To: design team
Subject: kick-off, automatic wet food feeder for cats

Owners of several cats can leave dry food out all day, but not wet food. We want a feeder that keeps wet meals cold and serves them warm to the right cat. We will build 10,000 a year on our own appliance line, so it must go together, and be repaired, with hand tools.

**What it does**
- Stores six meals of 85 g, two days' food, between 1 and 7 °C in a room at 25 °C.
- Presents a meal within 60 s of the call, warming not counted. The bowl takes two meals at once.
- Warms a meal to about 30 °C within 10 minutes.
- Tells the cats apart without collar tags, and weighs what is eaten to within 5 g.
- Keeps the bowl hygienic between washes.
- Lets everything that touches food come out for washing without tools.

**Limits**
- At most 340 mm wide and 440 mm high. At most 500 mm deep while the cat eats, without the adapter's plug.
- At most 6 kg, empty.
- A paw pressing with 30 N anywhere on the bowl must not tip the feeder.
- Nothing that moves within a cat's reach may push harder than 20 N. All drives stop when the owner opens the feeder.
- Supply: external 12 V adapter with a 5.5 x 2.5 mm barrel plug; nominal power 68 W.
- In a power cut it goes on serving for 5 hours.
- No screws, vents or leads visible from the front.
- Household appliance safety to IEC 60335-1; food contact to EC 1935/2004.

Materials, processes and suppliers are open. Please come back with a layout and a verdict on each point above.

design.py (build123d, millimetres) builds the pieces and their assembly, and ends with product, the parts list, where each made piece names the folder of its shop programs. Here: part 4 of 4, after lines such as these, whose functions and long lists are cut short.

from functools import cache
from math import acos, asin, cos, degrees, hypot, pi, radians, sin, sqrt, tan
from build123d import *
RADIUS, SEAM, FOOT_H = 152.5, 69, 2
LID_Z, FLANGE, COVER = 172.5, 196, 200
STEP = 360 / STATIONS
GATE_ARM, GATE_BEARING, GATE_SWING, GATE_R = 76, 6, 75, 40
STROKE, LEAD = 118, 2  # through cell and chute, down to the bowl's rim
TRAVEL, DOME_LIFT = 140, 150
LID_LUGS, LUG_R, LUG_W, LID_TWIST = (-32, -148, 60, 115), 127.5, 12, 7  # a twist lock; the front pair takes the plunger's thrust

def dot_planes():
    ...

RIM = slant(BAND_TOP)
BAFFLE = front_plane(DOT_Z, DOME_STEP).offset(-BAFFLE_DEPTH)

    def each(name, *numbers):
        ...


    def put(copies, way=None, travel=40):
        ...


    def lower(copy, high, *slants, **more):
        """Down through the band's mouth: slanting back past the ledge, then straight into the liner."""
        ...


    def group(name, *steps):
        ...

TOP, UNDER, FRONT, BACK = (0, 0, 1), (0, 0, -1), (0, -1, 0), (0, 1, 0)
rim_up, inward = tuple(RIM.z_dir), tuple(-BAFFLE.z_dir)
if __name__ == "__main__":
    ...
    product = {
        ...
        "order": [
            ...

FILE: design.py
            group("cover", put("Lid cover-1"), put(["Contact pads-1", "Lid handle-1"], TOP), put(each("Handle screw", 2), UNDER)),
            group("lid", put("Inner lid-1"), put("Lid gasket-1", TOP), put("Lid foam-1", TOP), put("@cover", TOP), put("@plunger", TOP, 80), put(each("Lid screw", 8), TOP, 170),
                  put("Piston-1", UNDER), put("Piston screw-1", UNDER), put("Scraper-1", UNDER)),
            lower("@lid", 72, (0, -10, 22), (0, -20, 14), turn={"at": [0, 0, COVER], "axis": list(TOP), "angle": LID_TWIST}),
            group("light board", put("Light board-1"), put("Plug GHS4-2", BAFFLE.z_dir)),
            group("lights", put("Light baffle-1"), put("@light board", inward), put(each("Light board screw", 2), inward)),
            group("dome frame", put("Dome frame-1"), put(each("Dome magnet", 4), -RIM.z_dir), put("Dome pads-1", rim_up)),
            group("dome", put("Dome-1"), *[put(f"Light dot-{k + 1}", -plane.z_dir) for k, plane in enumerate(dot_planes())], put("@lights", inward), put("@dome frame", -RIM.z_dir)),
            put("@dome", rim_up, DOME_LIFT),
        ],
        "show": [
            {"move": {"dome": DOME_LIFT}, "seconds": 0.8},
            {"move": {"dome": 0}, "seconds": 0.7},
            {"light": True, "seconds": 0.3},
            {"move": {"gate": GATE_SWING}, "seconds": 0.4},
            {"move": {"carousel": STEP}, "seconds": 0.6},
            {"move": {"plunger": STROKE}, "seconds": 0.9},
            {"move": {"drawer": TRAVEL}, "seconds": 1},  # the bowl's rim strikes the meal off the scraper
            {"move": {"plunger": 0}, "seconds": 0.7},
            {"move": {"gate": 0}, "seconds": 0.4},
            {"move": {"drawer": 0}, "seconds": 0.8},
        ],
        "spec": {"size": [2 * RADIUS, 2 * RADIUS, 392], "grams": 4500, "volts": 12, "watts": 68, "hot": {"Heater-1": 45},
                 "loads": [{"on": "Piston-1", "newtons": 90, "way": TOP}, {"joint": "carousel", "newton_metres": 2.8}, {"joint": "gate", "newton_metres": 0.64}]},
    }
